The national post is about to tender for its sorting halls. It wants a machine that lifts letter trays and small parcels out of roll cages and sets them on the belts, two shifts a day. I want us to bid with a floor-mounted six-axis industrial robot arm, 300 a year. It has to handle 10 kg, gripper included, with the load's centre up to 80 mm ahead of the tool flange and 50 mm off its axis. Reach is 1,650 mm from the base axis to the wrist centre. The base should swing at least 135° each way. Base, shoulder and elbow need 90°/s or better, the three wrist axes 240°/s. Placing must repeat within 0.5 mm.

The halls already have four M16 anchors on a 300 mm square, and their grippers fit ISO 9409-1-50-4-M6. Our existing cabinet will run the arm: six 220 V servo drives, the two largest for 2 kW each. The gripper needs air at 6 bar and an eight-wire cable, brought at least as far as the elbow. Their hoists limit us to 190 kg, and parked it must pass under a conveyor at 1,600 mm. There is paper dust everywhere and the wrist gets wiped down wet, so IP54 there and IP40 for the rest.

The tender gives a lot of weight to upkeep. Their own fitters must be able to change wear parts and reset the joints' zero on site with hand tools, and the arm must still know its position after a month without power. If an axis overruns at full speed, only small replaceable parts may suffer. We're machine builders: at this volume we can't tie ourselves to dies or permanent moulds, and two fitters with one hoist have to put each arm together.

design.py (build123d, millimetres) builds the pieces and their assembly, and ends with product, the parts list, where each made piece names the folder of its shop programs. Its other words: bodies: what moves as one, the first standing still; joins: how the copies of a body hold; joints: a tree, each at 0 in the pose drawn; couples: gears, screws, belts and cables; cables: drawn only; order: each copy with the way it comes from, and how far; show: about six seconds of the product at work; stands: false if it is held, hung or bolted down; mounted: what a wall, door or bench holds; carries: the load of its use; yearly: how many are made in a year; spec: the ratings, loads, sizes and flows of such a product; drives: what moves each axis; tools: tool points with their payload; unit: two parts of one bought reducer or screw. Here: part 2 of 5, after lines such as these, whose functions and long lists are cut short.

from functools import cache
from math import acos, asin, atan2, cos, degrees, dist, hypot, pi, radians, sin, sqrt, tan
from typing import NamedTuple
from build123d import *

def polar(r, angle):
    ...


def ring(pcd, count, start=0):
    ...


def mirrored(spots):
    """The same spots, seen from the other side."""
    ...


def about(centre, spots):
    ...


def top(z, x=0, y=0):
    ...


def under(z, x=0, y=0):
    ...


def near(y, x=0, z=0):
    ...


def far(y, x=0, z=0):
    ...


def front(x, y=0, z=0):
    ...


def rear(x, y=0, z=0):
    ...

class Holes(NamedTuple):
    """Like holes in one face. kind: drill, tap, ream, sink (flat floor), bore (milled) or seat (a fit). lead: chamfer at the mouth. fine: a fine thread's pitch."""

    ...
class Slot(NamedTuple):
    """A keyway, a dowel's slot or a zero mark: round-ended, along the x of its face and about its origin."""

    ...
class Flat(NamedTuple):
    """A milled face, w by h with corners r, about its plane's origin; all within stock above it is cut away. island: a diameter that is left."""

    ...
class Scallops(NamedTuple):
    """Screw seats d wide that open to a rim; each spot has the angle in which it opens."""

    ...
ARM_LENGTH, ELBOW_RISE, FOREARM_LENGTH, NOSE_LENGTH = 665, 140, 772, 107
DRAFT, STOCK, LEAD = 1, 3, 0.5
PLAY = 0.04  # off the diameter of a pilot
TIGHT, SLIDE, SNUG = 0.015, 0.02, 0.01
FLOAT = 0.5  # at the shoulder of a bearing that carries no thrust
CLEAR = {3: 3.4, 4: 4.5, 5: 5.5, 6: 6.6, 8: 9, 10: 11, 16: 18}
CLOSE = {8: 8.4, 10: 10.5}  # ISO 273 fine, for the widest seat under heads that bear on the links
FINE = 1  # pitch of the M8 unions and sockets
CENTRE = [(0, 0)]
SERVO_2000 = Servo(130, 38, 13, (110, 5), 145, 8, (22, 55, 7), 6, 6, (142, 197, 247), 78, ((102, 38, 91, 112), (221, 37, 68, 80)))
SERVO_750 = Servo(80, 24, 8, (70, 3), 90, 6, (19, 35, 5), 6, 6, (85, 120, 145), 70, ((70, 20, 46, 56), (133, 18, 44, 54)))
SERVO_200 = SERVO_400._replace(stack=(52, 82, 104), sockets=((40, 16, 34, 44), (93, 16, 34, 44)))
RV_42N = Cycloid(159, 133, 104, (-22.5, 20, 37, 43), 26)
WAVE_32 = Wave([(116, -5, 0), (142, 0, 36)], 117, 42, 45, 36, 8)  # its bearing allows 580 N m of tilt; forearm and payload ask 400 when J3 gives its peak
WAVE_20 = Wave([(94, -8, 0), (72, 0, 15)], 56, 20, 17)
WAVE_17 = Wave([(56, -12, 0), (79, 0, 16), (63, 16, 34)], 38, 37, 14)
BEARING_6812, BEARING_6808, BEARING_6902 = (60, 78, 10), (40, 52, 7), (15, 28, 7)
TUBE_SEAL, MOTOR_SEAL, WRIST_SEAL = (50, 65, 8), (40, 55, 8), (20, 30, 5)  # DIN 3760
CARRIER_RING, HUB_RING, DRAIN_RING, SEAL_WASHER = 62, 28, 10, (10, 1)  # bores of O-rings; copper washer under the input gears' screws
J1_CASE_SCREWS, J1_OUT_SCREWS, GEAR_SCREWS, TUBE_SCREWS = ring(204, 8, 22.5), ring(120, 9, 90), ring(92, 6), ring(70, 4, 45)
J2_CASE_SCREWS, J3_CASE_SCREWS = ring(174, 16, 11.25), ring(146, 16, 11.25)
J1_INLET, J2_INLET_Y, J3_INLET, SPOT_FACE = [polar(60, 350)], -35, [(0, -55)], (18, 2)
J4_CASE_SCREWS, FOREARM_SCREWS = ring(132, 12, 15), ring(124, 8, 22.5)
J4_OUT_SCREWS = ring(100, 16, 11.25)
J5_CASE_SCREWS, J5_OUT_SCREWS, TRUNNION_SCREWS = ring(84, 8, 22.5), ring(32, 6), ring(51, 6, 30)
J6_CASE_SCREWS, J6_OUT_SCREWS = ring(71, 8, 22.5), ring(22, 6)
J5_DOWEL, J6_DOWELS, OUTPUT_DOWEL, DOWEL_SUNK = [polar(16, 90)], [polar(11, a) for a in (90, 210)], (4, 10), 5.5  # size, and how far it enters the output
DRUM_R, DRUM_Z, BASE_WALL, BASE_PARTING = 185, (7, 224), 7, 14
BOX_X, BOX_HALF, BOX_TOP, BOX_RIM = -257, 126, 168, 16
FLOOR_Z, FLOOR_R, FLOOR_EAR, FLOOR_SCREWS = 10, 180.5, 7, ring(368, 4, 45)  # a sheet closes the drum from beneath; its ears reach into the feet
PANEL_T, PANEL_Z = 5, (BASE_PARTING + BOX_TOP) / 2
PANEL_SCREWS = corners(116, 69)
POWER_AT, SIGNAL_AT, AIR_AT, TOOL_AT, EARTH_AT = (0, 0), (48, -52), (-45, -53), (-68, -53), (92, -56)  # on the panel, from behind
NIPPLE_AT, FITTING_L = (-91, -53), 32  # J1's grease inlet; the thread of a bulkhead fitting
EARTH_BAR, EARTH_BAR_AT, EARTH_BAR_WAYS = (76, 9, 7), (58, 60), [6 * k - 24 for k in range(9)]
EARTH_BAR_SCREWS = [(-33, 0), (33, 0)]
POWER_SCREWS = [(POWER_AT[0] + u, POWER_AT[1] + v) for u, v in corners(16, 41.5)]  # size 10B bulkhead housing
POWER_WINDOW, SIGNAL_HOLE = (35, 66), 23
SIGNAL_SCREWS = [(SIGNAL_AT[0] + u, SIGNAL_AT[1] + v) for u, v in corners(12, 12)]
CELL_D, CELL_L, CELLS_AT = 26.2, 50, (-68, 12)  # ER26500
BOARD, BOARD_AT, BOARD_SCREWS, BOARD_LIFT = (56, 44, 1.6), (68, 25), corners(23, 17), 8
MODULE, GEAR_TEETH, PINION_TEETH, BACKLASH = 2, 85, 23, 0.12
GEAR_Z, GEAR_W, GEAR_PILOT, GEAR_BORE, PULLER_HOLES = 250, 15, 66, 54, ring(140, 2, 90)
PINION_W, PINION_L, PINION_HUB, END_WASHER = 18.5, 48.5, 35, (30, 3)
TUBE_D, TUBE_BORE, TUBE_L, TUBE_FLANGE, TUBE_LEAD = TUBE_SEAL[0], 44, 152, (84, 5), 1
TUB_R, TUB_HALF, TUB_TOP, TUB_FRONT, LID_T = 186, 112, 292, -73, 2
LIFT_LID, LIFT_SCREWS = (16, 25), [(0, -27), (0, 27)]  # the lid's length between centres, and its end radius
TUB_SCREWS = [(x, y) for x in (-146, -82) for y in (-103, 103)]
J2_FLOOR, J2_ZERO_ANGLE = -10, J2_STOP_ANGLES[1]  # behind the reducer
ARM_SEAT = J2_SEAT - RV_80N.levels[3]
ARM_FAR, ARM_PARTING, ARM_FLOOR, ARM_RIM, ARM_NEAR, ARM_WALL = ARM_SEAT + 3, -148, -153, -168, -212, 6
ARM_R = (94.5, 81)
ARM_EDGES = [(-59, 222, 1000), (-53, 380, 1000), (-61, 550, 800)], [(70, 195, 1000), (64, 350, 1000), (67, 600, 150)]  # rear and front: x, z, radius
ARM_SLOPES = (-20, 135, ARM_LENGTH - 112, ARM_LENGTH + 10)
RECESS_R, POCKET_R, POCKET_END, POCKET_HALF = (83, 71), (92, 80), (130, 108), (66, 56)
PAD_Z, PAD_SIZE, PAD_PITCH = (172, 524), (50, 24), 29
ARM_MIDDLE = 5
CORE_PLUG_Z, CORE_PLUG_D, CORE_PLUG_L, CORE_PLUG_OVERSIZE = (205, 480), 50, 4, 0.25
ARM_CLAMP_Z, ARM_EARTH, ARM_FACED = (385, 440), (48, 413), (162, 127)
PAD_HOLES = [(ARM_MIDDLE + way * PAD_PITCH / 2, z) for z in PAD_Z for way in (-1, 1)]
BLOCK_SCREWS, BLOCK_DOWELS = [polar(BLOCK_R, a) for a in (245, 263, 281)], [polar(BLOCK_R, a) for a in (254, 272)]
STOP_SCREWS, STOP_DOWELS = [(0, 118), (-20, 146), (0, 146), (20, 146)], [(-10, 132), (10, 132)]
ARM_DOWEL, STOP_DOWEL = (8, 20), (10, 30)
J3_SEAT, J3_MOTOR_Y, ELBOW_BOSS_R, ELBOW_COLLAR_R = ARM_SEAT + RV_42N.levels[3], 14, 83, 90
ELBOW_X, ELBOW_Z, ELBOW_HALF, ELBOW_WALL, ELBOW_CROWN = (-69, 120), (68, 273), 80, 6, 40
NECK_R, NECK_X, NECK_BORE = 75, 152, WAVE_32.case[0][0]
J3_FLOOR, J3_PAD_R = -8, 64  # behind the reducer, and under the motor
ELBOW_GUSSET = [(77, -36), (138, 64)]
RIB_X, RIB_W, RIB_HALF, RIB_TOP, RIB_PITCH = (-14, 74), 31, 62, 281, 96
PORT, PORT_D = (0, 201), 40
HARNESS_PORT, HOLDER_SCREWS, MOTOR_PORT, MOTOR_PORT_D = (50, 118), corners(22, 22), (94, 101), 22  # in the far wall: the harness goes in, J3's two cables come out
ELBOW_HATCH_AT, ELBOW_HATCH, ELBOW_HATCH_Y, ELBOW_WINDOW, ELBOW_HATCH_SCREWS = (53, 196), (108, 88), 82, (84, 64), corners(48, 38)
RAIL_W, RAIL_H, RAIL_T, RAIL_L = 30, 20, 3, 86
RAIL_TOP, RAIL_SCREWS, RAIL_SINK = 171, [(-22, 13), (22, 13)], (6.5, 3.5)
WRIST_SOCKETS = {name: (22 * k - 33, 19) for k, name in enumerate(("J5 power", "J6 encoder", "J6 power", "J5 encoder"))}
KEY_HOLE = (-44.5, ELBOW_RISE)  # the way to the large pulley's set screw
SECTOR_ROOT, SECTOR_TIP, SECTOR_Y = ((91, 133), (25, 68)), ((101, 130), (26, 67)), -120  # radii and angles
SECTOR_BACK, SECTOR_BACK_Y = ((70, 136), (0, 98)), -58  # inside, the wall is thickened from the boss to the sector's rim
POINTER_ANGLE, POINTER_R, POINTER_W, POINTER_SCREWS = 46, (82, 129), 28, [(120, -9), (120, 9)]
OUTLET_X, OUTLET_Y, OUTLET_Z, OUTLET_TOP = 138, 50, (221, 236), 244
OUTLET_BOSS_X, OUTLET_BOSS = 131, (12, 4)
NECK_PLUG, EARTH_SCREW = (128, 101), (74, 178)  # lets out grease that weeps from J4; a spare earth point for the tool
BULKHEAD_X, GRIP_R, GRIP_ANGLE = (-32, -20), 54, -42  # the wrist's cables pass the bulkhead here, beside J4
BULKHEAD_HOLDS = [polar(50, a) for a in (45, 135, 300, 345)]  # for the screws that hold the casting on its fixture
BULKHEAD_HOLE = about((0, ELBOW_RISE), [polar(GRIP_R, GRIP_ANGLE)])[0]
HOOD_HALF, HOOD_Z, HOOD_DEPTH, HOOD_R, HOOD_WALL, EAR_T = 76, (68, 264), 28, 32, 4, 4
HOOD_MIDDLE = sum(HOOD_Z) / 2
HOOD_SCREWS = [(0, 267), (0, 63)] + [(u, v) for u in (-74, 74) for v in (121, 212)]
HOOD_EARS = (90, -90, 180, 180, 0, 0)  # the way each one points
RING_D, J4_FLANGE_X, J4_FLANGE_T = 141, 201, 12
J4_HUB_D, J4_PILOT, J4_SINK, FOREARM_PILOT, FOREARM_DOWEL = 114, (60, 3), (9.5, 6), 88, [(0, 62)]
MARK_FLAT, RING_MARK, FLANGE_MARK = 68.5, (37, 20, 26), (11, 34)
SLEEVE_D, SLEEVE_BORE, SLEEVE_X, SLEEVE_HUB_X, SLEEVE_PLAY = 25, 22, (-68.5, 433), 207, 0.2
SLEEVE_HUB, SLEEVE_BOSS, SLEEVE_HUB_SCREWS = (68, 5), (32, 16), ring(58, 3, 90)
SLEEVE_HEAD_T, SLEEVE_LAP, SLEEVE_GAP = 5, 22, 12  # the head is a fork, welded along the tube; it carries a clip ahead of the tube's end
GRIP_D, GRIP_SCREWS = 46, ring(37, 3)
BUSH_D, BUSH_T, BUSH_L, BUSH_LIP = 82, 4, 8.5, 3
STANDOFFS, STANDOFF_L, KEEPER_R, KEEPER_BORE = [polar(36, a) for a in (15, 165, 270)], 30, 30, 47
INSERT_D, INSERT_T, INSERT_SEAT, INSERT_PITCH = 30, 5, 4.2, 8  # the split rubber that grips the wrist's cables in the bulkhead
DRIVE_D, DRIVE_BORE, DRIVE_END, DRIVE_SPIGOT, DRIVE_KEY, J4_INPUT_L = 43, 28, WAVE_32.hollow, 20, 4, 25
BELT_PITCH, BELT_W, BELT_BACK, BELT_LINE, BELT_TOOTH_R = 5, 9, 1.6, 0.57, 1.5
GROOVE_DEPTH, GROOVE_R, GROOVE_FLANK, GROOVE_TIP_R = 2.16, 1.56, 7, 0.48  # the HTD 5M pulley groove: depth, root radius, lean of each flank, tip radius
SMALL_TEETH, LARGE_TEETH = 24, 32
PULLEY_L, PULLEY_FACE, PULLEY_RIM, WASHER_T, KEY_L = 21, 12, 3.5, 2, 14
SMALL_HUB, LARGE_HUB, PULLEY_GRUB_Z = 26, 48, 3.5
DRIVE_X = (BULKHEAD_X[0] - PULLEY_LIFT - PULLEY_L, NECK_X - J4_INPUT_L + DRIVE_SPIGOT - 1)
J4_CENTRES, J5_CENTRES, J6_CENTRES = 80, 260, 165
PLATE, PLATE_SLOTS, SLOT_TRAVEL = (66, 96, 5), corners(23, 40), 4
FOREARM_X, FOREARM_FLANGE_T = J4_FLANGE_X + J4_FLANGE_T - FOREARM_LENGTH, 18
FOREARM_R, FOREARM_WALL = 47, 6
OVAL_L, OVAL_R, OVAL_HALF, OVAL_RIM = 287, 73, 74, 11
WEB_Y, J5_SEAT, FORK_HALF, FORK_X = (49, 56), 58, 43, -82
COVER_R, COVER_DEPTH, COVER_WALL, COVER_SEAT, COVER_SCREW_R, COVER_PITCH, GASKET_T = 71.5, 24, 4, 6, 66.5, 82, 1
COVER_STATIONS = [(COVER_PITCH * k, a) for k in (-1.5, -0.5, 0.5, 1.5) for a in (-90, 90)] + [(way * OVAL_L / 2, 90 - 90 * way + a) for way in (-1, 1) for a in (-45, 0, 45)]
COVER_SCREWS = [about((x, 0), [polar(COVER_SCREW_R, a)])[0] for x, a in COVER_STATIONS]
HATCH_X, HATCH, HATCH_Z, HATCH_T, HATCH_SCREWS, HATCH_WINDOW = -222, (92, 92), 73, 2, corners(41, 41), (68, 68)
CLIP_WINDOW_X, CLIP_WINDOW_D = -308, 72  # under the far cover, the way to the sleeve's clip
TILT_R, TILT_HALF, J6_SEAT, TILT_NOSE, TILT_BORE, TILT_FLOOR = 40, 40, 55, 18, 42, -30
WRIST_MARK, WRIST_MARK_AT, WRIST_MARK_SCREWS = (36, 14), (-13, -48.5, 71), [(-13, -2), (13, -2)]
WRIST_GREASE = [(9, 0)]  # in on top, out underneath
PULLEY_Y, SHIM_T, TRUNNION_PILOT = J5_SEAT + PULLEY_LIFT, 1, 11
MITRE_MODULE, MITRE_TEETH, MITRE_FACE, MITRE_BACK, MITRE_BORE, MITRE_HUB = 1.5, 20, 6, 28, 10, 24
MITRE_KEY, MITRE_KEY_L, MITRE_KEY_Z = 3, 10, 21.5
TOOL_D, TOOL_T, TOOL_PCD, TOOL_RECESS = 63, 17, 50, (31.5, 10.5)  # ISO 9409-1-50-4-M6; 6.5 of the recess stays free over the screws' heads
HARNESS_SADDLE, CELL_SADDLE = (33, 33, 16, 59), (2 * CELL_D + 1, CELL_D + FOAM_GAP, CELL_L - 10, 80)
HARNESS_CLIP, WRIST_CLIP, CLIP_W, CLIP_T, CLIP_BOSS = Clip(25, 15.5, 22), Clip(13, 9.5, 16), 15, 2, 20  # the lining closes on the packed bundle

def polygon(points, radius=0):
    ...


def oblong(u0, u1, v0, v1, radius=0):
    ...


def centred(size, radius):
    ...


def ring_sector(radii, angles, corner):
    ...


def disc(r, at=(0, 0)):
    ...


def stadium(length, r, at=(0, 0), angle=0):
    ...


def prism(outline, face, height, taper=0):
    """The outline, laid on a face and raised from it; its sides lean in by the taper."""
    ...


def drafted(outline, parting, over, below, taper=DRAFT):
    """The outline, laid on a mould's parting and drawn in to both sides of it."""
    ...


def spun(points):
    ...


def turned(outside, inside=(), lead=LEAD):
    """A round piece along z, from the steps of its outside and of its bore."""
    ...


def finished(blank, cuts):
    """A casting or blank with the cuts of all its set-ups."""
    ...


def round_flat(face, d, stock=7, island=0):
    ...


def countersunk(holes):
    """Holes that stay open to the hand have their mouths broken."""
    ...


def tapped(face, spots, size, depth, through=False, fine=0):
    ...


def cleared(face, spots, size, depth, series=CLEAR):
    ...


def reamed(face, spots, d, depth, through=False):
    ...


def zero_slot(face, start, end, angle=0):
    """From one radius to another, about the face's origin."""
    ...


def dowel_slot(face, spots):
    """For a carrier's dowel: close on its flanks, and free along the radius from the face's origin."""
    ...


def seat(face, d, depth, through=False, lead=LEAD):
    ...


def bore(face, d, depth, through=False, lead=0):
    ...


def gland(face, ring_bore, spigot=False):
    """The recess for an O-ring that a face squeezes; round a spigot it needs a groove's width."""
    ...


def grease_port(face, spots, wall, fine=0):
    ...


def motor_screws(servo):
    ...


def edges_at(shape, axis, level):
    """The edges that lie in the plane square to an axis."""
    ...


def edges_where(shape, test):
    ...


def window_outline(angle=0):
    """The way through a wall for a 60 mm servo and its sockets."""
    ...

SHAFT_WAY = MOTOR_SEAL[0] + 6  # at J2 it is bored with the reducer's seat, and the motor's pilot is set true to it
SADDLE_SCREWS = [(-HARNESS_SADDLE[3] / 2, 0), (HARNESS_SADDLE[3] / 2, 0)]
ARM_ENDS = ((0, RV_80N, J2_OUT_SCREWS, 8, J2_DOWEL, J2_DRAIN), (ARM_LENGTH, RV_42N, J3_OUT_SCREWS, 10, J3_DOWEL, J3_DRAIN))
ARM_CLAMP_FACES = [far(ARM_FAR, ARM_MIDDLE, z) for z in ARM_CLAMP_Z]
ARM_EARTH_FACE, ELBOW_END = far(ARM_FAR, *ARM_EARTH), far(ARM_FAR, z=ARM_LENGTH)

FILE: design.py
ARM_CUTS = {
    "pads": [countersunk(tapped(near(ARM_NEAR - 4), PAD_HOLES, 6, ARM_WALL + 4, True)), countersunk(tapped(far(ARM_FAR), mirrored(PAD_HOLES), 6, ARM_WALL + 1, True))],
    "far": [
        *[round_flat(far(ARM_FAR, z=z), 2 * r + 2) for (z, *_), r in zip(ARM_ENDS, ARM_FACED)],
        *[seat(far(ARM_FAR, z=z), unit.carrier, ARM_FAR - ARM_SEAT) for z, unit, *_ in ARM_ENDS],
        *[dowel_slot(far(ARM_SEAT, z=z), mirrored(dowel)) for z, *_, dowel, _ in ARM_ENDS],
        reamed(far(ARM_FAR), STOP_DOWELS, STOP_DOWEL[0], STOP_DOWEL[1] / 2),
        reamed(ELBOW_END, mirrored(BLOCK_DOWELS), STOP_DOWEL[0], STOP_DOWEL[1] / 2),
        zero_slot(far(ARM_FAR), ARM_R[0] - 11, ARM_R[0] + 3, J2_ZERO_ANGLE),
        zero_slot(ELBOW_END, ARM_R[1] - 11, ARM_R[1] + 3, 180 - POINTER_ANGLE),
        *[gland(far(ARM_SEAT, z=z), HUB_RING) for z, *_ in ARM_ENDS],
        *[gland(far(ARM_SEAT, -u, z + v), DRAIN_RING) for z, *_, [(u, v)] in ARM_ENDS],
        *[seat(far(ARM_FAR, ARM_MIDDLE, z), CORE_PLUG_D, CORE_PLUG_L) for z in CORE_PLUG_Z],
    ],
    "near": [round_flat(near(ARM_FLOOR, z=z), 2 * r - 22, 3) for (z, *_), r in zip(ARM_ENDS, RECESS_R)],
    "jig": [
        *[cleared(far(ARM_SEAT, z=z), spots, size, ARM_SEAT - ARM_FLOOR, CLOSE) for z, _, spots, size, *_ in ARM_ENDS],
        *[tapped(far(ARM_SEAT, z=z), drain, 8, ARM_SEAT - ARM_FLOOR, True) for z, *_, drain in ARM_ENDS],
        tapped(far(ARM_FAR), STOP_SCREWS, 10, 17.5),
        tapped(ELBOW_END, mirrored(BLOCK_SCREWS), 10, 17.5),
        *[tapped(face, SADDLE_SCREWS, 5, ARM_WALL + 1, True) for face in ARM_CLAMP_FACES],
        tapped(ARM_EARTH_FACE, CENTRE, 5, ARM_WALL + 1, True),
    ],
}


def arm_outline():
    """Two bosses, joined on each side by an edge that is tangent to both and hollow at the waist."""

    def touch(corner, z, r, sense):
        u, v = polar(r, degrees(atan2(corner[1] - z, corner[0]) + sense * acos(r / hypot(corner[0], corner[1] - z))))
        return u, z + v

    with BuildSketch() as outline:
        with BuildLine():
            ends = []
            for way, edge in zip((1, -1), ARM_EDGES):
                ends.append((touch(edge[0], 0, ARM_R[0], way), touch(edge[-1], ARM_LENGTH, ARM_R[1], -way)))
                FilletPolyline(ends[-1][0], *[corner[:2] for corner in edge], ends[-1][1], radius=[corner[2] for corner in edge])
            ThreePointArc(ends[0][0], (0, -ARM_R[0]), ends[1][0])
            ThreePointArc(ends[0][1], (0, ARM_LENGTH + ARM_R[1]), ends[1][1])
        make_face()
    face = outline.sketch.face()
    return face if face.normal_at().Z > 0 else -face


@cache
def arm_room():
    with BuildPart() as room:
        with BuildSketch(near(ARM_FAR - ARM_WALL - 1)):
            add(arm_outline())
            offset(amount=-ARM_WALL - 1)
            add(oblong(-100, 100, POCKET_END[0] + 10, ARM_LENGTH - POCKET_END[1] - 16), mode=Mode.INTERSECT)
        extrude(amount=ARM_FAR - ARM_NEAR - 2 * ARM_WALL - 1)
        fillet(room.edges().filter_by(lambda e: abs((e % 0.5).Y) < 0.1), 5)
        add(prism(stadium(2 * STOP_SCREWS[3][0], 12, STOP_SCREWS[2]), near(ARM_FAR), 30), mode=Mode.SUBTRACT)  # metal for the stop's screws
    return room.part


def pocket_outline(inner, half, end):
    """Between a hub's rim and a straight end; end is negative below the hub."""
    with BuildSketch() as outline:
        add(polygon(about((ARM_MIDDLE / 2, 0), [(-half - 12, 0), (half + 12, 0), (half, end), (-half, end)])))
        Circle(inner, mode=Mode.SUBTRACT)
        fillet(outline.vertices(), 7)
    return outline.sketch.face()


@cache
def arm_casting():
    with BuildSketch() as rise:
        add(polygon([(-100, -120), (ARM_RIM, -120), *zip((ARM_RIM, ARM_NEAR, ARM_NEAR, ARM_RIM), ARM_SLOPES), (ARM_RIM, 780), (-100, 780)]))
        fillet(rise.vertices().filter_by(lambda v: -100 < v.Y < 770), 40)
    with BuildPart() as arm:
        add(drafted(arm_outline(), near(ARM_PARTING), ARM_PARTING - ARM_NEAR + 5, ARM_FAR + STOCK - ARM_PARTING))
        add(prism(rise.sketch.face(), front(-120), 240), mode=Mode.INTERSECT)
        fillet(edges_at(arm, Axis.Y, ARM_FAR + STOCK), 8)
        fillet(arm.edges().filter_by(lambda e: (e @ 0.5).Y < ARM_RIM + 1 and abs((e % 0.5).Y) < 0.5 and (e.geom_type != GeomType.LINE or abs((e % 0.5).X) < 0.9)), 8)
        for z, way, recess, inner, end, half in zip((0, ARM_LENGTH), (1, -1), RECESS_R, POCKET_R, POCKET_END, POCKET_HALF):
            with BuildPart(mode=Mode.SUBTRACT) as dish:
                add(prism(disc(recess + 1), far(ARM_NEAR - 2, z=z), ARM_FLOOR - ARM_NEAR, 2))
                fillet(edges_at(dish, Axis.Y, ARM_FLOOR - 2), 5)
            rims = ((ARM_NEAR - 2, inner - 1, half, end), (ARM_FLOOR - 1, inner + 1, half - 3, end - 20))
            loft([near(y, z=z) * pocket_outline(r, w, way * h) for y, r, w, h in rims], ruled=True, mode=Mode.SUBTRACT)
        for z in PAD_Z:
            with BuildPart() as pad:
                add(prism(oblong(-PAD_SIZE[0] / 2, PAD_SIZE[0] / 2, -PAD_SIZE[1] / 2, PAD_SIZE[1] / 2, 7), near(ARM_NEAR + 1, ARM_MIDDLE, z), 5, 20))
        waist = oblong(-100, 100, 0, ARM_LENGTH) - disc(ARM_FACED[0]) - disc(ARM_FACED[1], (0, ARM_LENGTH))
        add([arm_room(), prism(waist, near(ARM_FAR + STOCK + 1), STOCK + 1)], mode=Mode.SUBTRACT)
        add([prism(disc(CORE_PLUG_D / 2 - STOCK), near(ARM_FAR + 5, ARM_MIDDLE, z), 20) for z in CORE_PLUG_Z], mode=Mode.SUBTRACT)
    return arm.part


def make_upper_arm():
    return finished(arm_casting(), ARM_CUTS)


# ================================================================ Elbow

J3_CASE_FACE, J3_MOTOR_FACE, NECK_FACE = near(J3_SEAT), far(J3_MOTOR_Y), front(NECK_X, z=ELBOW_RISE)
J4_PLATE_FACE = Plane((BULKHEAD_X[0], 0, ELBOW_RISE + J4_CENTRES), (0, 0, 1), (-1, 0, 0))
POINTER_FACE = Plane((0, SECTOR_Y, 0), (cos(radians(POINTER_ANGLE)), 0, sin(radians(POINTER_ANGLE))), (0, -1, 0))
BEARING_FACE, GRIP_FACE = rear(BULKHEAD_X[0], z=ELBOW_RISE), Plane((BULKHEAD_X[0], *BULKHEAD_HOLE), (0, *polar(1, GRIP_ANGLE)), (-1, 0, 0))
HARNESS_FACE, MOTOR_PORT_FACE, ELBOW_HATCH_FACE = far(ELBOW_HALF, *HARNESS_PORT), far(ELBOW_HALF, *MOTOR_PORT), far(ELBOW_HATCH_Y, *ELBOW_HATCH_AT)
RAIL_FACE = Plane((ELBOW_HATCH_AT[0], ELBOW_HATCH_Y, RAIL_TOP), (1, 0, 0), (0, 1, 0))
RIB_HOLES = [(x, y) for x in RIB_X for y in (-RIB_PITCH / 2, RIB_PITCH / 2)]
ELBOW_CUTS = {
    "holds": [cleared(BEARING_FACE.offset(STOCK), BULKHEAD_HOLDS, 6, BULKHEAD_X[1] - BULKHEAD_X[0] + STOCK)],
    "rear": [
        Flat(rear(ELBOW_X[0], z=170), 190, 232),
        Flat(J4_PLATE_FACE, 72, 102, 10, 4),
        round_flat(BEARING_FACE, BUSH_D + 4, 4),
        round_flat(GRIP_FACE, GRIP_D + 2, 4),
        seat(BEARING_FACE, BEARING_6808[1] + SLIDE, BEARING_6808[2]),
        bore(BEARING_FACE.offset(-BEARING_6808[2]), 48.5, 6, True),
        bore(GRIP_FACE, INSERT_D, INSERT_SEAT),
        bore(GRIP_FACE.offset(-INSERT_SEAT), SLEEVE_BORE, 8, True),
        tapped(BEARING_FACE, STANDOFFS, 4, BULKHEAD_X[1] - BULKHEAD_X[0], True),
        tapped(J4_PLATE_FACE, PLATE_SLOTS, 5, BULKHEAD_X[1] - BULKHEAD_X[0], True),
        tapped(rear(ELBOW_X[0]), HOOD_SCREWS, 4, 8),
    ],
    "front": [round_flat(NECK_FACE, 200), seat(NECK_FACE, NECK_BORE, 8), tapped(NECK_FACE, J4_CASE_SCREWS, 5, 16)],
    "near": [
        round_flat(J3_CASE_FACE, 2 * ELBOW_COLLAR_R + 3, 4),
        seat(J3_CASE_FACE, RV_42N.pilot, 2 - RV_42N.levels[0], lead=1),
        tapped(J3_CASE_FACE, J3_CASE_SCREWS, 6, 17),
        tapped(POINTER_FACE, POINTER_SCREWS, 4, 10),
        bore(near(-ELBOW_HALF, *PORT), PORT_D, ELBOW_WALL, True),
    ],
    "far": [
        round_flat(J3_MOTOR_FACE, 2 * J3_PAD_R + 2, 4),
        Flat(ELBOW_HATCH_FACE, ELBOW_HATCH[0] + 10, ELBOW_HATCH[1] + 10),
        Flat(far(ELBOW_HALF - ELBOW_WALL - 1, *ELBOW_HATCH_AT), *ELBOW_WINDOW, 10, 12),
        seat(J3_MOTOR_FACE, SERVO_750.pilot[0], 4),
        seat(J3_MOTOR_FACE.offset(-4), MOTOR_SEAL[1], MOTOR_SEAL[2] + 4),
        bore(far(J3_MOTOR_Y - MOTOR_SEAL[2] - 8), SHAFT_WAY, J3_MOTOR_Y - MOTOR_SEAL[2] - 8 - J3_FLOOR, True),
        tapped(J3_MOTOR_FACE, motor_screws(SERVO_750), 6, J3_MOTOR_Y - J3_FLOOR, True),
        *grease_port(J3_MOTOR_FACE, J3_INLET, 22),
        bore(HARNESS_FACE, PORT_D, ELBOW_WALL, True),
        bore(MOTOR_PORT_FACE, MOTOR_PORT_D, ELBOW_WALL, True),
        tapped(HARNESS_FACE, HOLDER_SCREWS, 4, ELBOW_WALL, True),
        tapped(ELBOW_HATCH_FACE, ELBOW_HATCH_SCREWS, 4, 9, True),
        Holes(RAIL_FACE, RAIL_SCREWS, *RAIL_SINK, "sink"),
        cleared(RAIL_FACE, RAIL_SCREWS, 3, ELBOW_HATCH_Y - ELBOW_HALF + ELBOW_WALL),
    ],
    "top": [Flat(top(RIB_TOP, 30), 150, 150), countersunk(tapped(top(RIB_TOP), RIB_HOLES, 8, 8))],
    "jig": [
        tapped(front(OUTLET_X), [(OUTLET_Y, z) for z in OUTLET_Z], 8, OUTLET_X - ELBOW_X[1] + ELBOW_WALL + 2, True, FINE),
        tapped(GRIP_FACE, GRIP_SCREWS, 3, BULKHEAD_X[1] - BULKHEAD_X[0], True),
        *grease_port(near(-ELBOW_HALF + 2), [NECK_PLUG], 44),
        tapped(far(ELBOW_HALF, *KEY_HOLE), CENTRE, 8, ELBOW_WALL, True),
        tapped(near(-ELBOW_HALF), [EARTH_SCREW], 4, ELBOW_WALL, True),
    ],
}


def hood_outline(inset=0):
    return oblong(-HOOD_HALF + inset, HOOD_HALF - inset, HOOD_Z[0] + inset, HOOD_Z[1] - inset, HOOD_R - inset)


def elbow_box(inset, back):
    with BuildPart() as box:
        add(prism(oblong(back, ELBOW_X[1] - inset, ELBOW_Z[0] + inset, ELBOW_Z[1] - inset), near(0), ELBOW_HALF - inset, DRAFT))
        fillet(box.edges().filter_by(Axis.X).group_by(Axis.Y)[0].sort_by(Axis.Z)[-1], ELBOW_CROWN - inset)
        fillet(box.edges().filter_by(Axis.X).group_by(Axis.Y)[0].sort_by(Axis.Z)[0], 18 - inset)
        fillet(box.faces().sort_by(Axis.X)[-1].edges().filter_by(lambda e: (e @ 0.5).Y < -1), 11 - inset)
        mirror(about=Plane.XZ)
    return box.part


@cache
def elbow_room():
    wall = ELBOW_WALL
    with BuildPart() as room:
        add(elbow_box(wall, ELBOW_X[0] + 14))
        add(prism(polygon([(60, 90), (60, -30), (ELBOW_GUSSET[0][0] - 8, ELBOW_GUSSET[0][1]), (ELBOW_X[1] - wall - 3, 36), (ELBOW_X[1] - wall - 3, 90)]), near(-2), 64))
        add(prism(disc(ELBOW_BOSS_R - 1), near(J3_MOTOR_Y - 2), 120), mode=Mode.SUBTRACT)
        add(prism(ring_sector(*SECTOR_BACK, 8), near(SECTOR_BACK_Y), ELBOW_HALF + SECTOR_BACK_Y, -3), mode=Mode.SUBTRACT)
        add(prism(oblong(-100, 100, 0, 300), front(BULKHEAD_X[0] - STOCK), BULKHEAD_X[1] - BULKHEAD_X[0] + STOCK), mode=Mode.SUBTRACT)
        add(prism(disc(NECK_R - 3), front(ELBOW_X[1] - wall - 4, z=ELBOW_RISE), 20), mode=Mode.SUBTRACT)
        add(prism(oblong(9 - HOOD_HALF, HOOD_HALF - 9, HOOD_Z[0] + 9, HOOD_Z[1] - 7, 16), rear(ELBOW_X[0] + 18), 33))
        add(prism(window_outline(), J4_PLATE_FACE.offset(-15), 20))
        add(prism(disc(NECK_BORE / 2 - STOCK), front(ELBOW_X[1] - 15, z=ELBOW_RISE), 60))
    return room.part


@cache
def elbow_casting():
    parting = near(0)
    with BuildPart() as neck:
        add(prism(disc(NECK_R), front(ELBOW_X[1] - 20, z=ELBOW_RISE), 70))
        add(prism(disc(7, HOOD_SCREWS[1]), front(ELBOW_X[0] - 10), 27))
        add(drafted(oblong(ELBOW_X[0] - STOCK - 1, NECK_X + STOCK + 1, 0, 300), parting, 90, 90), mode=Mode.INTERSECT)
    with BuildPart() as gusset:
        add(drafted(polygon([(0, 0), *ELBOW_GUSSET, (ELBOW_GUSSET[1][0], 100), (0, 100)]), parting, ELBOW_HALF - 6, J3_MOTOR_Y - 8))
        fillet(edges_at(gusset, Axis.Y, -ELBOW_HALF + 6), 5)
    with BuildPart() as elbow:
        add([elbow_box(0, ELBOW_X[0] - STOCK - 1), neck.part, gusset.part])
        add([drafted(disc(ELBOW_BOSS_R), parting, STOCK - J3_SEAT, J3_MOTOR_Y - 6), prism(disc(J3_PAD_R), far(0), J3_MOTOR_Y + STOCK, 3)])
        add(prism(centred([side + 2 for side in ELBOW_HATCH], 6), ELBOW_HATCH_FACE.offset(-6), 6 + STOCK, 5))
        add(drafted(disc(ELBOW_COLLAR_R) & oblong(-57, 57, 54, 100), parting, STOCK - J3_SEAT, J3_MOTOR_Y - 6))
        with BuildPart() as stop:
            loft([near(12 - ELBOW_HALF) * ring_sector(*SECTOR_ROOT, 6), near(SECTOR_Y) * ring_sector(*SECTOR_TIP, 4)], ruled=True)
            fillet(edges_at(stop, Axis.Y, SECTOR_Y), 2)
        fillet(elbow.edges(Select.NEW), 3)
        for x in RIB_X:
            with BuildPart() as rib:
                add(drafted(oblong(x - RIB_W / 2, x + RIB_W / 2, ELBOW_Z[1] - 25, RIB_TOP + STOCK), parting, RIB_HALF, RIB_HALF))
                fillet(rib.edges().filter_by(lambda e: abs((e % 0.5).Z) > 0.9 and abs(e.center().Y) > 1), 13)
            fillet(elbow.edges(Select.NEW), 3)
        add(prism(oblong(-16, OUTLET_Y + 12, 180, OUTLET_TOP, 10), front(ELBOW_X[1] - 8), OUTLET_X - ELBOW_X[1] + 8) & drafted(oblong(100, OUTLET_X + 3, 180, OUTLET_TOP), parting, 70, 70))
        with BuildPart() as boss:
            add(prism(disc(OUTLET_BOSS[0] / 2), top(OUTLET_TOP - 1, OUTLET_BOSS_X), OUTLET_BOSS[1] + 1))
            fillet(edges_at(boss, Axis.Z, OUTLET_TOP + OUTLET_BOSS[1]), 3)
        add(prism(disc(11, NECK_PLUG), near(-50), ELBOW_HALF - 52, 3))
        fillet(edges_where(elbow, lambda p: abs(hypot(p.Y, p.Z - ELBOW_RISE) - NECK_R) < 0.05 and ELBOW_X[1] - 15 < p.X < ELBOW_X[1] + 1), 3)
        add(elbow_room(), mode=Mode.SUBTRACT)
        add(prism(disc(RV_42N.pilot / 2 - STOCK), far(J3_SEAT - 5), J3_FLOOR - J3_SEAT + 5, 1.5), mode=Mode.SUBTRACT)
    return elbow.part


def make_elbow_housing():
    return finished(elbow_casting(), ELBOW_CUTS)


# The sockets' rail has its corner on the x axis, its wall side on z = 0 and its top on y = 0.
RAIL_CUTS = {"jig": [tapped(near(0), list(WRIST_SOCKETS.values()), 12, RAIL_T, True, FINE), tapped(under(0), RAIL_SCREWS, 3, RAIL_T, True)]}


def make_socket_rail():
    return finished(prism(oblong(0, RAIL_H, 0, RAIL_W) - oblong(RAIL_T, RAIL_H, RAIL_T, RAIL_W), front(-RAIL_L / 2), RAIL_L), RAIL_CUTS)


# The rear cover lies on z = 0 with its dome up; y is the elbow's z.
HOOD_CUTS = {
    "under": [Flat(under(0, y=HOOD_MIDDLE), 180, 230)],
    "top": [Scallops(top(HOOD_DEPTH), HOOD_SCREWS, HOOD_EARS, 10, HOOD_DEPTH - EAR_T)],
    "jig": [cleared(top(EAR_T), HOOD_SCREWS, 4, EAR_T)],
}


def hood_room():
    with BuildPart() as room:
        add(prism(hood_outline(HOOD_WALL), top(-STOCK - 1), HOOD_DEPTH + STOCK + 1 - HOOD_WALL, 2))
        fillet(edges_at(room, Axis.Z, HOOD_DEPTH - HOOD_WALL), 22 - HOOD_WALL)
        add([prism(disc(8.5, spot), top(-STOCK - 1), HOOD_DEPTH + 5) for spot in HOOD_SCREWS], mode=Mode.SUBTRACT)
    return room.part


@cache
def hood_casting():
    with BuildPart() as hood:
        add(prism(hood_outline(), top(-STOCK), HOOD_DEPTH + STOCK, 2))
        fillet(edges_at(hood, Axis.Z, HOOD_DEPTH), 22)
        add([prism(stadium(3, 5.5, about(spot, [polar(-1.5, a)])[0], a), top(-STOCK), EAR_T + STOCK + 2, 4) for spot, a in zip(HOOD_SCREWS, HOOD_EARS)])
        add(hood_room(), mode=Mode.SUBTRACT)
    return hood.part


def make_elbow_cover():
    return finished(hood_casting(), HOOD_CUTS)


# ================================================================ Forearm with its fork

FOREARM_FACE, J5_CASE_FACE, J5_BEARING_FACE = rear(FOREARM_X), near(-J5_SEAT), far(J5_SEAT)
J5_PLATE_FACE, J6_PLATE_FACE = near(-J5_SEAT, -J5_CENTRES), far(J5_SEAT, -J6_CENTRES)
COVER_FACES = near(-OVAL_HALF, -OVAL_L / 2), far(OVAL_HALF, -OVAL_L / 2)

HATCH_FACE, WRIST_MARK_FACE = top(HATCH_Z, HATCH_X), Plane(WRIST_MARK_AT)
COLLAR = round_flat(front(FOREARM_X + FOREARM_FLANGE_T), 200, 6, island=2 * FOREARM_R + 7)  # the cut runs out on the tube's taper, and leaves no ledge


def belt_side(cover, plate):
    return [
        Flat(cover, OVAL_L + 170, 170),
        Flat(plate, 76, 104, 10, 4),
        tapped(plate, PLATE_SLOTS, 5, J5_SEAT - WEB_Y[0], True),
        tapped(cover, COVER_SCREWS, 4, 10),
    ]


FOREARM_CUTS = {
    "near": [
        *belt_side(COVER_FACES[0], J5_PLATE_FACE),
        round_flat(J5_CASE_FACE, 108, 4),
        seat(J5_CASE_FACE, WAVE_20.case[1][0], J5_SEAT - FORK_HALF, True),
        tapped(J5_CASE_FACE, J5_CASE_SCREWS, 4, 10),
    ],
    "far": [
        *belt_side(COVER_FACES[1], J6_PLATE_FACE),
        round_flat(J5_BEARING_FACE, 108, 4),
        seat(J5_BEARING_FACE, BEARING_6812[1] + SLIDE, BEARING_6812[2] + FLOAT),
        bore(J5_BEARING_FACE.offset(-BEARING_6812[2] - FLOAT), 73, J5_SEAT - FORK_HALF - BEARING_6812[2] - FLOAT, True),
        bore(far(WEB_Y[1], CLIP_WINDOW_X), CLIP_WINDOW_D, WEB_Y[1] - WEB_Y[0], True),
    ],
    "top": [
        Flat(HATCH_FACE, 120, 120),
        Flat(Plane(WRIST_MARK_FACE.location * Pos(4, 3)), WRIST_MARK[0] + 18, WRIST_MARK[1] + 7, 4, 3),
        tapped(HATCH_FACE, HATCH_SCREWS, 3, 8, True),
        tapped(WRIST_MARK_FACE, WRIST_MARK_SCREWS, 3, 7),
    ],
    "rear": [
        round_flat(FOREARM_FACE, 160),
        seat(FOREARM_FACE, FOREARM_PILOT, 5),
        cleared(FOREARM_FACE, FOREARM_SCREWS, 8, FOREARM_FLANGE_T, CLOSE),
        reamed(FOREARM_FACE, FOREARM_DOWEL, 6, 9),
    ],
    "behind the flange": [COLLAR],
}


@cache
def forearm_room():
    middle = (-OVAL_L / 2, 0)
    with BuildPart() as room:
        add(prism(stadium(OVAL_L, OVAL_R - FOREARM_WALL - 1, middle) & oblong(-400, FORK_X - FOREARM_WALL - 1, -100, 100), near(WEB_Y[0]), 2 * WEB_Y[0]))
        fillet(room.edges(), 5)
        add(prism(disc(FOREARM_R - FOREARM_WALL), front(FOREARM_X - 10), -FOREARM_X - OVAL_L))
        add([prism(window_outline(), face.offset(-12), 16) for face in (J5_PLATE_FACE, J6_PLATE_FACE)])
        add(prism(oblong(-HATCH_WINDOW[0] / 2, HATCH_WINDOW[0] / 2, -HATCH_WINDOW[1] / 2, HATCH_WINDOW[1] / 2, 10), HATCH_FACE.offset(-12), 20))
    return room.part


@cache
def forearm_casting():
    parting, middle = near(0), (-OVAL_L / 2, 0)
    with BuildPart() as flange:
        add(prism(disc(RING_D / 2), front(FOREARM_X - 10), 40))
        add(drafted(oblong(FOREARM_X - STOCK - 1, FOREARM_X + FOREARM_FLANGE_T + STOCK + 1, -80, 80), parting, 75, 75), mode=Mode.INTERSECT)
    with BuildPart() as throat:
        start = -OVAL_L - OVAL_R - 24
        with BuildSketch(front(start)):
            Circle(FOREARM_R)
        for run, wide, high in ((14, 1.5, 0.2), (28, 7, 1), (42, 17, 3), (58, 24, 8)):
            with BuildSketch(front(start + run)):
                Ellipse(FOREARM_R + wide, FOREARM_R + high)
        loft()
    with BuildPart() as forearm:
        add(drafted(stadium(OVAL_L, OVAL_R, middle), parting, OVAL_HALF + STOCK, OVAL_HALF + STOCK))
        add([flange.part, throat.part, prism(disc(FOREARM_R), front(FOREARM_X), start - FOREARM_X)])
        add(spun([(0, 0), (FOREARM_R + 4, 0), (FOREARM_R + 4, 5), (FOREARM_R - 1, 12), (0, 12)]).moved(COLLAR.face.location))
        add(drafted(oblong(HATCH_X - HATCH[0] / 2 - 1, HATCH_X + HATCH[0] / 2 + 1, OVAL_R - 5, HATCH_Z + STOCK), parting, HATCH[1] / 2 + 1, HATCH[1] / 2 + 1))
        for side, plate in ((far(-OVAL_HALF - 5), J5_PLATE_FACE), (near(OVAL_HALF + 5), J6_PLATE_FACE)):
            with BuildPart(mode=Mode.SUBTRACT) as bay:
                add(prism(stadium(OVAL_L, OVAL_R - OVAL_RIM), side.shift_origin((middle[0], side.origin.Y, 0)), OVAL_HALF + 5 - WEB_Y[1], 2))
                fillet(edges_at(bay, Axis.Y, WEB_Y[1] * plate.z_dir.Y), 3)
            add(prism(oblong(-37, 37, -50, 50, 10), plate.offset(-3), 5.5, 10))
            add(prism(disc(52), Plane((0, plate.origin.Y, 0), z_dir=plate.z_dir).offset(-3), 5.5, 10))
            add(prism(disc(WAVE_20.case[1][0] / 2 - STOCK), side.shift_origin((0, side.origin.Y, 0)), OVAL_HALF + 5 - FORK_HALF + 1, 2), mode=Mode.SUBTRACT)
        add(prism(oblong(FORK_X, 100, -FORK_HALF, FORK_HALF, 8), top(-90), 180), mode=Mode.SUBTRACT)
        add(forearm_room(), mode=Mode.SUBTRACT)
    return forearm.part


def make_forearm():
    return finished(forearm_casting(), FOREARM_CUTS)


COVER_CUTS = {
    "under": [Flat(under(0), OVAL_L + 170, 170)],
    "top": [Scallops(top(COVER_DEPTH), COVER_SCREWS, [a for _, a in COVER_STATIONS], 8, COVER_DEPTH - COVER_SEAT), cleared(top(COVER_SEAT), COVER_SCREWS, 4, COVER_SEAT)],
}


@cache
def cover_casting():
    with BuildPart() as cover:
        add(prism(stadium(OVAL_L, COVER_R), top(-STOCK), COVER_DEPTH + STOCK, 2))
        fillet(edges_at(cover, Axis.Z, COVER_DEPTH), 19)
        with BuildPart(mode=Mode.SUBTRACT) as room:
            add(prism(stadium(OVAL_L, OVAL_R - OVAL_RIM - 1), top(-STOCK - 1), COVER_DEPTH + STOCK + 1 - COVER_WALL, 5))
            fillet(edges_at(room, Axis.Z, COVER_DEPTH - COVER_WALL), 12)
    return cover.part


def make_wrist_cover():
    return finished(cover_casting(), COVER_CUTS)


# ================================================================ Gears, shafts and flanges


def involute(module, teeth, backlash, below=1.25):
    """One flank from root to tip, as (radius, half the tooth's angle there); 20 degrees of pressure."""
    pitch = module * teeth / 2
    base, root, tip = pitch * cos(radians(20)), pitch - below * module, pitch + module
    unwound = lambda r: tan(acos(min(base / r, 1))) - acos(min(base / r, 1))
    half = (pi * module / 2 - backlash) / 2 / pitch + unwound(pitch)
    return [(r, degrees(half - unwound(r))) for r in (root + (tip - root) * k / 5 for k in range(6))]


def gear_outline(teeth):
    side, step = involute(MODULE, teeth, BACKLASH), 360 / teeth
    (root, foot_angle), (tip, tip_angle), edges = side[0], side[-1], []
    for a in (step * k for k in range(teeth)):
        edges += [Edge.make_spline([Vector(polar(r, a + way * half)) for r, half in side]) for way in (-1, 1)]
        edges.append(Edge.make_three_point_arc(polar(tip, a - tip_angle), polar(tip, a), polar(tip, a + tip_angle)))
        edges.append(Edge.make_three_point_arc(polar(root, a + foot_angle), polar(root, a + step / 2), polar(root, a + step - foot_angle)))
    return Face(Wire(edges))


def keyway_top(d, width):
    return d / 2 + width / 2 - 0.2  # DIN 6885


def keyway(d, width, z0, z1):
    return prism(oblong(0, keyway_top(d, width), -width / 2, width / 2), top(z0), z1 - z0)


def radial(r, z, angle=0):
    """A face that looks outward from a round piece."""
    return Plane((*polar(r, angle), z), (0, 0, 1), (*polar(1, angle), 0))


def key_seat(d, width, length, z):
    return Slot(radial(d / 2, z), length, width, width / 2 + 0.5)


GEAR_STEPS = (
    [(MODULE * (GEAR_TEETH + 2), 0, GEAR_W), (65, GEAR_W, GEAR_W + 2), (BEARING_6812[0] + SNUG, GEAR_W + 2, GEAR_W + 2 + BEARING_6812[2])],
    [(GEAR_PILOT, 0, 4), (GEAR_BORE, 4, GEAR_W + 2 + BEARING_6812[2])])
GEAR_CUTS = {
    "jig": [cleared(top(GEAR_W), GEAR_SCREWS, 6, GEAR_W), tapped(top(GEAR_W), PULLER_HOLES, 8, GEAR_W, True)],
    "top": [Holes(top(GEAR_W), GEAR_SCREWS, 11, 7, "sink")],
}


def make_centre_gear():
    with BuildPart() as gear:
        add(finished(turned(*GEAR_STEPS), GEAR_CUTS))
        add(prism(gear_outline(GEAR_TEETH), top(-1), 40), mode=Mode.INTERSECT)
    return gear.part


PINION_STEPS = [(PINION_HUB, 0, PINION_L - PINION_W), (MODULE * (PINION_TEETH + 2), PINION_L - PINION_W, PINION_L)], [(SERVO_2000.shaft[0], 0, PINION_L)]


def make_pinion():
    with BuildPart() as pinion:
        add(turned(*PINION_STEPS))
        add(prism(gear_outline(PINION_TEETH), top(-1), 60), mode=Mode.INTERSECT)
        add(keyway(SERVO_2000.shaft[0], SERVO_2000.key, 0, PINION_L), mode=Mode.SUBTRACT)
    return pinion.part


TUBE_STEPS = [(TUBE_FLANGE[0], -TUBE_FLANGE[1], 0), (TUBE_D - PLAY, 0, TUBE_L)], [(TUBE_BORE, -TUBE_FLANGE[1], TUBE_L)]
TUBE_CUTS = {"jig": [cleared(under(-TUBE_FLANGE[1]), TUBE_SCREWS, 5, TUBE_FLANGE[1])]}


def make_cable_tube():
    return finished(turned(*TUBE_STEPS, TUBE_LEAD), TUBE_CUTS)


J4_OUT_X = NECK_X + WAVE_32.face
J4_RIM = (J4_FLANGE_X - J4_OUT_X, J4_FLANGE_X - J4_OUT_X + J4_FLANGE_T)
J4_WEB = SLEEVE_HUB_X - J4_OUT_X
J4_FLANGE_STEPS = (
    [(J4_PILOT[0] - PLAY, -J4_PILOT[1], 0), (J4_HUB_D, 0, J4_RIM[0]), (RING_D, *J4_RIM), (FOREARM_PILOT - PLAY, J4_RIM[1], J4_RIM[1] + 4)],
    [(SLEEVE_D + SLEEVE_PLAY, -J4_PILOT[1], J4_WEB), (80, J4_WEB, J4_RIM[1] + 4)])
FLANGE_MARK_FACE, FLANGE_MARK_SCREWS = radial(MARK_FLAT, sum(J4_RIM) / 2, 180), [(0, -8), (0, 8)]
J4_FLANGE_CUTS = {
    "top": [
        cleared(top(J4_RIM[1]), J4_OUT_SCREWS, 5, J4_RIM[1]),
        Holes(top(J4_RIM[1]), J4_OUT_SCREWS, *J4_SINK, "sink"),
        tapped(top(J4_RIM[1]), FOREARM_SCREWS, 8, J4_FLANGE_T, True),
        tapped(top(J4_WEB), SLEEVE_HUB_SCREWS, 4, 8.5),
        reamed(top(J4_RIM[1]), FOREARM_DOWEL, 6, 8),
    ],
    "side": [Flat(FLANGE_MARK_FACE, 30, 44, stock=3), tapped(FLANGE_MARK_FACE, FLANGE_MARK_SCREWS, 3, 7)],
}


def make_j4_flange():
    return finished(turned(*J4_FLANGE_STEPS), J4_FLANGE_CUTS)


# The drive tube is keyed at both ends. Its bearing locates it, and its front end floats in the wave generator.
DRIVE_L, DRIVE_SHOULDER = DRIVE_X[1] - DRIVE_X[0], BULKHEAD_X[0] + BEARING_6808[2] - DRIVE_X[0]
DRIVE_STEPS = (
    [(DRIVE_END - PLAY, 0, PULLEY_L), (BEARING_6808[0] + SNUG, PULLEY_L, DRIVE_SHOULDER), (DRIVE_D, DRIVE_SHOULDER, DRIVE_L - DRIVE_SPIGOT), (DRIVE_END - PLAY, DRIVE_L - DRIVE_SPIGOT, DRIVE_L)],
    [(DRIVE_BORE, 0, DRIVE_L)])
DRIVE_CUTS = {"side": [key_seat(DRIVE_END, DRIVE_KEY, KEY_L, z) for z in (PULLEY_L / 2, DRIVE_L - DRIVE_SPIGOT / 2 + 0.5)]}


def make_j4_drive_tube():
    return finished(turned(*DRIVE_STEPS), DRIVE_CUTS)


# The sleeve keeps the wrist's cables off the drive tube, and lets them twist over its whole length. Hub and head are welded on; z = 0 is the hub's seat.
SLEEVE_ENDS = [x - SLEEVE_HUB_X for x in SLEEVE_X]
SLEEVE_HUB_STEPS = [(SLEEVE_HUB[0], 0, SLEEVE_HUB[1]), (SLEEVE_BOSS[0], SLEEVE_HUB[1], SLEEVE_BOSS[1])], [(SLEEVE_D + SLEEVE_PLAY / 2, 0, SLEEVE_BOSS[1])]
SLEEVE_HUB_CUTS = {"jig": [cleared(top(SLEEVE_HUB[1]), SLEEVE_HUB_SCREWS, 4, SLEEVE_HUB[1])]}
SLEEVE_HEAD_CUTS = {"jig": [tapped(top(SLEEVE_HEAD_T), CENTRE, 5, SLEEVE_HEAD_T, True)]}
# The bush's lip covers the tube's cut end.
BUSH_STEPS = [(BUSH_D, 0, BUSH_T), (SLEEVE_BOSS[0], BUSH_T, BUSH_L)], [(SLEEVE_D + SLEEVE_PLAY, 0, BUSH_L - BUSH_LIP), (SLEEVE_BORE, BUSH_L - BUSH_LIP, BUSH_L)]
BUSH_CUTS = {"jig": [cleared(top(BUSH_T), STANDOFFS, 4, BUSH_T)]}


def make_j4_sleeve():
    return turned([(SLEEVE_D, *SLEEVE_ENDS)], [(SLEEVE_BORE, *SLEEVE_ENDS)], 0)


def make_sleeve_hub():
    return finished(turned(*SLEEVE_HUB_STEPS), SLEEVE_HUB_CUTS)


def make_sleeve_head():
    """About the clip's screw. The tube lies so deep in the slot that the clip's bore is on its axis."""
    half, middle, end = sqrt((SLEEVE_D / 2) ** 2 - WRIST_CLIP.rise**2), WRIST_CLIP.reach, SLEEVE_GAP + SLEEVE_LAP
    return sheet(oblong(-CLIP_W / 2, end, -CLIP_W / 2, middle + 14, 2) - oblong(SLEEVE_GAP, end + 1, middle - half, middle + half), SLEEVE_HEAD_T, cuts=SLEEVE_HEAD_CUTS)


def make_sleeve_bush():
    return finished(turned(*BUSH_STEPS), BUSH_CUTS)


def pulley_r(teeth):
    return round(teeth * BELT_PITCH / pi / 2 - BELT_LINE, 2)


def pulley_steps(teeth, hub, hole):
    face, r = PULLEY_L - PULLEY_FACE, pulley_r(teeth)
    return [(hub, 0, face - 2), (round(2 * (r + PULLEY_RIM)), face - 2, face), (2 * r, face, PULLEY_L)], [(hole, 0, PULLEY_L)]


def pulley_outline(teeth):
    """The toothed rim, with one groove on +x."""
    r = pulley_r(teeth)
    [(u, v)] = about((r - GROOVE_DEPTH + GROOVE_R, 0), [polar(GROOVE_R, 90 + GROOVE_FLANK)])
    [(mouth, half)] = about((u, v), [polar(GROOVE_DEPTH, GROOVE_FLANK)])
    with BuildSketch() as groove:
        with BuildLine():
            ThreePointArc((u, v), (r - GROOVE_DEPTH, 0), (u, -v))
            Polyline((u, -v), (mouth, -half), (mouth, half), (u, v))
        make_face()
    with BuildSketch() as rim:
        Circle(r)
        with PolarLocations(0, teeth):
            add(groove.sketch, mode=Mode.SUBTRACT)
        fillet(rim.vertices().filter_by(lambda p: hypot(p.X, p.Y) > r - 0.01), GROOVE_TIP_R)
    return rim.sketch.face()


def pulley_blank(teeth, steps):
    with BuildPart() as pulley:
        add(turned(*steps))
        with BuildSketch(top(PULLEY_L - PULLEY_FACE)):
            Circle(pulley_r(teeth) + PULLEY_RIM)
            add(pulley_outline(teeth), mode=Mode.SUBTRACT)
        extrude(amount=PULLEY_FACE, mode=Mode.SUBTRACT)
    return pulley.part


SMALL_PULLEY_STEPS, LARGE_PULLEY_STEPS = pulley_steps(SMALL_TEETH, SMALL_HUB, SERVO_200.shaft[0]), pulley_steps(LARGE_TEETH, LARGE_HUB, DRIVE_END)
SMALL_PULLEY_CUTS, LARGE_PULLEY_CUTS = ({"jig": [tapped(radial(hub / 2, PULLEY_GRUB_Z, 90), CENTRE, 4, 7, True)]} for hub in (SMALL_HUB, LARGE_HUB))


def make_small_pulley():
    with BuildPart() as pulley:
        add(finished(pulley_blank(SMALL_TEETH, SMALL_PULLEY_STEPS), SMALL_PULLEY_CUTS))
        add(keyway(SERVO_200.shaft[0], SERVO_200.key, 0, PULLEY_L), mode=Mode.SUBTRACT)
    return pulley.part


def make_large_pulley():
    with BuildPart() as pulley:
        add(finished(pulley_blank(LARGE_TEETH, LARGE_PULLEY_STEPS), LARGE_PULLEY_CUTS))
        add(keyway(DRIVE_END, DRIVE_KEY, 0, PULLEY_L), mode=Mode.SUBTRACT)
    return pulley.part


# The trunnion stands on the tilting body's far face and holds the lip seal and the two bearings of the cross shaft.
TRUNNION_L, TRUNNION_NECK = PULLEY_Y - SHIM_T - TILT_HALF, J5_SEAT - TILT_HALF
CROSS_BEARINGS = (WRIST_SEAL[2] - TRUNNION_PILOT, TRUNNION_L - BEARING_6902[2])
TRUNNION_STEPS = (
    [(TILT_BORE - PLAY, -TRUNNION_PILOT, 0), (BEARING_6812[0] + SNUG, 0, TRUNNION_NECK), (65, TRUNNION_NECK, TRUNNION_NECK + 4), (38, TRUNNION_NECK + 4, TRUNNION_L)],
    [(WRIST_SEAL[1], -TRUNNION_PILOT, CROSS_BEARINGS[0]), (BEARING_6902[1] - TIGHT, CROSS_BEARINGS[0], CROSS_BEARINGS[0] + BEARING_6902[2]),
     (25, CROSS_BEARINGS[0] + BEARING_6902[2], CROSS_BEARINGS[1]), (BEARING_6902[1] - TIGHT, CROSS_BEARINGS[1], TRUNNION_L)])
TRUNNION_CUTS = {"top": [cleared(top(TRUNNION_NECK + 4), TRUNNION_SCREWS, 4, TRUNNION_NECK + 4)]}


def make_trunnion():
    return finished(turned(*TRUNNION_STEPS), TRUNNION_CUTS)


# Between the inner rings, so that the pulley's screw clamps them and not the balls.
SPACER_L = CROSS_BEARINGS[1] - CROSS_BEARINGS[0] - BEARING_6902[2]
SPACER_STEPS = [(19, 0, SPACER_L)], [(BEARING_6902[0] + 0.1, 0, SPACER_L)]


def make_bearing_spacer():
    return turned(*SPACER_STEPS)


# The cross shaft's z is measured from the wrist centre. The track of its lip seal is hardened and plunge ground, free of lead, as DIN 3760 asks.
SHAFT_START, SHAFT_END, GRUB_Z, SHAFT_COLLAR = 13, PULLEY_Y + PULLEY_L - 0.5, MITRE_BACK - 5, TILT_HALF + CROSS_BEARINGS[0]
CROSS_STEPS = [
    (MITRE_BORE - PLAY / 2, SHAFT_START, MITRE_BACK), (WRIST_SEAL[0], MITRE_BACK, SHAFT_COLLAR - 1), (18, SHAFT_COLLAR - 1, SHAFT_COLLAR),
    (BEARING_6902[0], SHAFT_COLLAR, PULLEY_Y - SHIM_T - 0.5), (SERVO_200.shaft[0] - PLAY / 2, PULLEY_Y - SHIM_T - 0.5, SHAFT_END)], []
CROSS_CUTS = {
    "side": [key_seat(SERVO_200.shaft[0], SERVO_200.key, KEY_L, PULLEY_Y + PULLEY_L / 2), key_seat(MITRE_BORE, MITRE_KEY, MITRE_KEY_L, MITRE_KEY_Z)],
    "jig": [tapped(top(SHAFT_END), CENTRE, SERVO_200.end_screw, 12)],
}


def make_cross_shaft():
    return finished(turned(*CROSS_STEPS), CROSS_CUTS)


TOOL_FACE = TOOL_T - 2
TOOL_FLOOR = TOOL_FACE - TOOL_RECESS[1]
TOOL_STEPS = [(TOOL_D, -2, TOOL_FACE)], [(WAVE_17.output, -2, 0), (12, 0, TOOL_FLOOR), (TOOL_RECESS[0], TOOL_FLOOR, TOOL_FACE)]
TOOL_CUTS = {
    "top": [
        cleared(top(TOOL_FLOOR), J6_OUT_SCREWS, 4, TOOL_FLOOR),
        reamed(top(TOOL_FLOOR), J6_DOWELS, OUTPUT_DOWEL[0], TOOL_FLOOR, True),
        tapped(top(TOOL_FACE), ring(TOOL_PCD, 4, 45), 6, TOOL_T, True),
        reamed(top(TOOL_FACE), [polar(TOOL_PCD / 2, 90)], 6, 7),
    ],
    "side": [zero_slot(radial(TOOL_D / 2, 0, 90), -5, 4)],
}


def make_tool_flange():
    return finished(turned(*TOOL_STEPS), TOOL_CUTS)


# ================================================================ Tilting body, about the wrist centre
# It holds the mitre gears' grease. Its three joint faces are closed with liquid gasket, which is not drawn

J5_OUT_Y, J6_CASE_FACE = WAVE_20.face - J5_SEAT, front(J6_SEAT)
WRIST_PORTS = [(top(TILT_R), WRIST_GREASE), (under(-TILT_R), mirrored(WRIST_GREASE))]
TILT_CUTS = {
    "far": [seat(far(TILT_HALF), TILT_BORE, TILT_HALF - TILT_FLOOR), tapped(far(TILT_HALF), TRUNNION_SCREWS, 4, 10)],
    "near": [
        seat(near(-TILT_HALF), WAVE_20.output, TILT_HALF + J5_OUT_Y),
        cleared(near(J5_OUT_Y), J5_OUT_SCREWS, 5, TILT_FLOOR - J5_OUT_Y),
        reamed(near(J5_OUT_Y), J5_DOWEL, OUTPUT_DOWEL[0], TILT_FLOOR - J5_OUT_Y, True),
        zero_slot(near(-TILT_HALF, WRIST_MARK_AT[0]), TILT_R - 10, TILT_R + 2, 90),
    ],
    "front": [
        seat(J6_CASE_FACE, WAVE_17.case[0][0], 13),
        bore(J6_CASE_FACE.offset(-13), 36, J6_SEAT - 13 - 9, True),
        tapped(J6_CASE_FACE, J6_CASE_SCREWS, 4, 11),
        zero_slot(J6_CASE_FACE, TILT_R - 5, TILT_R + 3, 90),
    ],
    "jig": [hole for face, spots in WRIST_PORTS for hole in grease_port(face, spots, 24)],
}


def tilt_outline():
    with BuildSketch() as outline:
        Circle(TILT_R)
        add(oblong(0, J6_SEAT, -TILT_R, TILT_R))
    return outline.sketch.face()


def make_tilting_body():
    with BuildPart() as body:
        add(prism(tilt_outline(), near(TILT_HALF), 2 * TILT_HALF))
        with BuildSketch(J6_CASE_FACE):
            Rectangle(100, 100)
            Circle(TILT_R - 0.5, mode=Mode.SUBTRACT)
        extrude(amount=-TILT_NOSE, mode=Mode.SUBTRACT)
    return finished(body.part, TILT_CUTS)


# ================================================================ Pieces cut from sheet, lying on z = 0


def sheet(outline, thickness, holes=(), cuts=None):
    """A flat piece; holes are (spots, diameter)."""
    with BuildPart() as piece:
        with BuildSketch():
            add(outline)
            for spots, d in holes:
                with Locations(*spots):
                    Circle(d / 2, mode=Mode.SUBTRACT)
        extrude(amount=thickness)
    return finished(piece.part, cuts) if cuts else piece.part


CELL_SCREWS = about(CELLS_AT, [(0, -CELL_SADDLE[3] / 2), (0, CELL_SADDLE[3] / 2)])
PANEL_CUTS = {"jig": [tapped(top(PANEL_T), spots, size, PANEL_T, True, fine) for spots, size, fine in (
    (SIGNAL_SCREWS + about(BOARD_AT, BOARD_SCREWS), 3, 0), (POWER_SCREWS + CELL_SCREWS + about(EARTH_BAR_AT, EARTH_BAR_SCREWS), 4, 0),
    ([EARTH_AT], 5, 0), ([AIR_AT, TOOL_AT, NIPPLE_AT], 8, FINE))]}


def make_rear_panel():
    half = (BOX_TOP - BASE_PARTING) / 2 - 1
    window = Pos(*POWER_AT) * oblong(-POWER_WINDOW[0] / 2, POWER_WINDOW[0] / 2, -POWER_WINDOW[1] / 2, POWER_WINDOW[1] / 2, 2)
    return sheet(oblong(2 - BOX_HALF, BOX_HALF - 2, -half, half, 5) - window, PANEL_T, [(PANEL_SCREWS, CLEAR[5]), ([SIGNAL_AT], SIGNAL_HOLE)], PANEL_CUTS)


def make_tub_lid():
    return sheet(disc(TUB_R) & oblong(-200, TUB_FRONT - 1, -TUB_HALF, TUB_HALF, 4), LID_T, [(TUB_SCREWS, CLEAR[5])])


def make_lift_lid():
    return sheet(stadium(*LIFT_LID, angle=90), LID_T, [(LIFT_SCREWS, CLEAR[4])])


def make_base_floor():
    with BuildSketch() as outline:
        Circle(FLOOR_R)
        add([disc(FLOOR_EAR, spot) for spot in FLOOR_SCREWS])
    return sheet(outline.sketch, LID_T, [(FLOOR_SCREWS, CLEAR[4])])
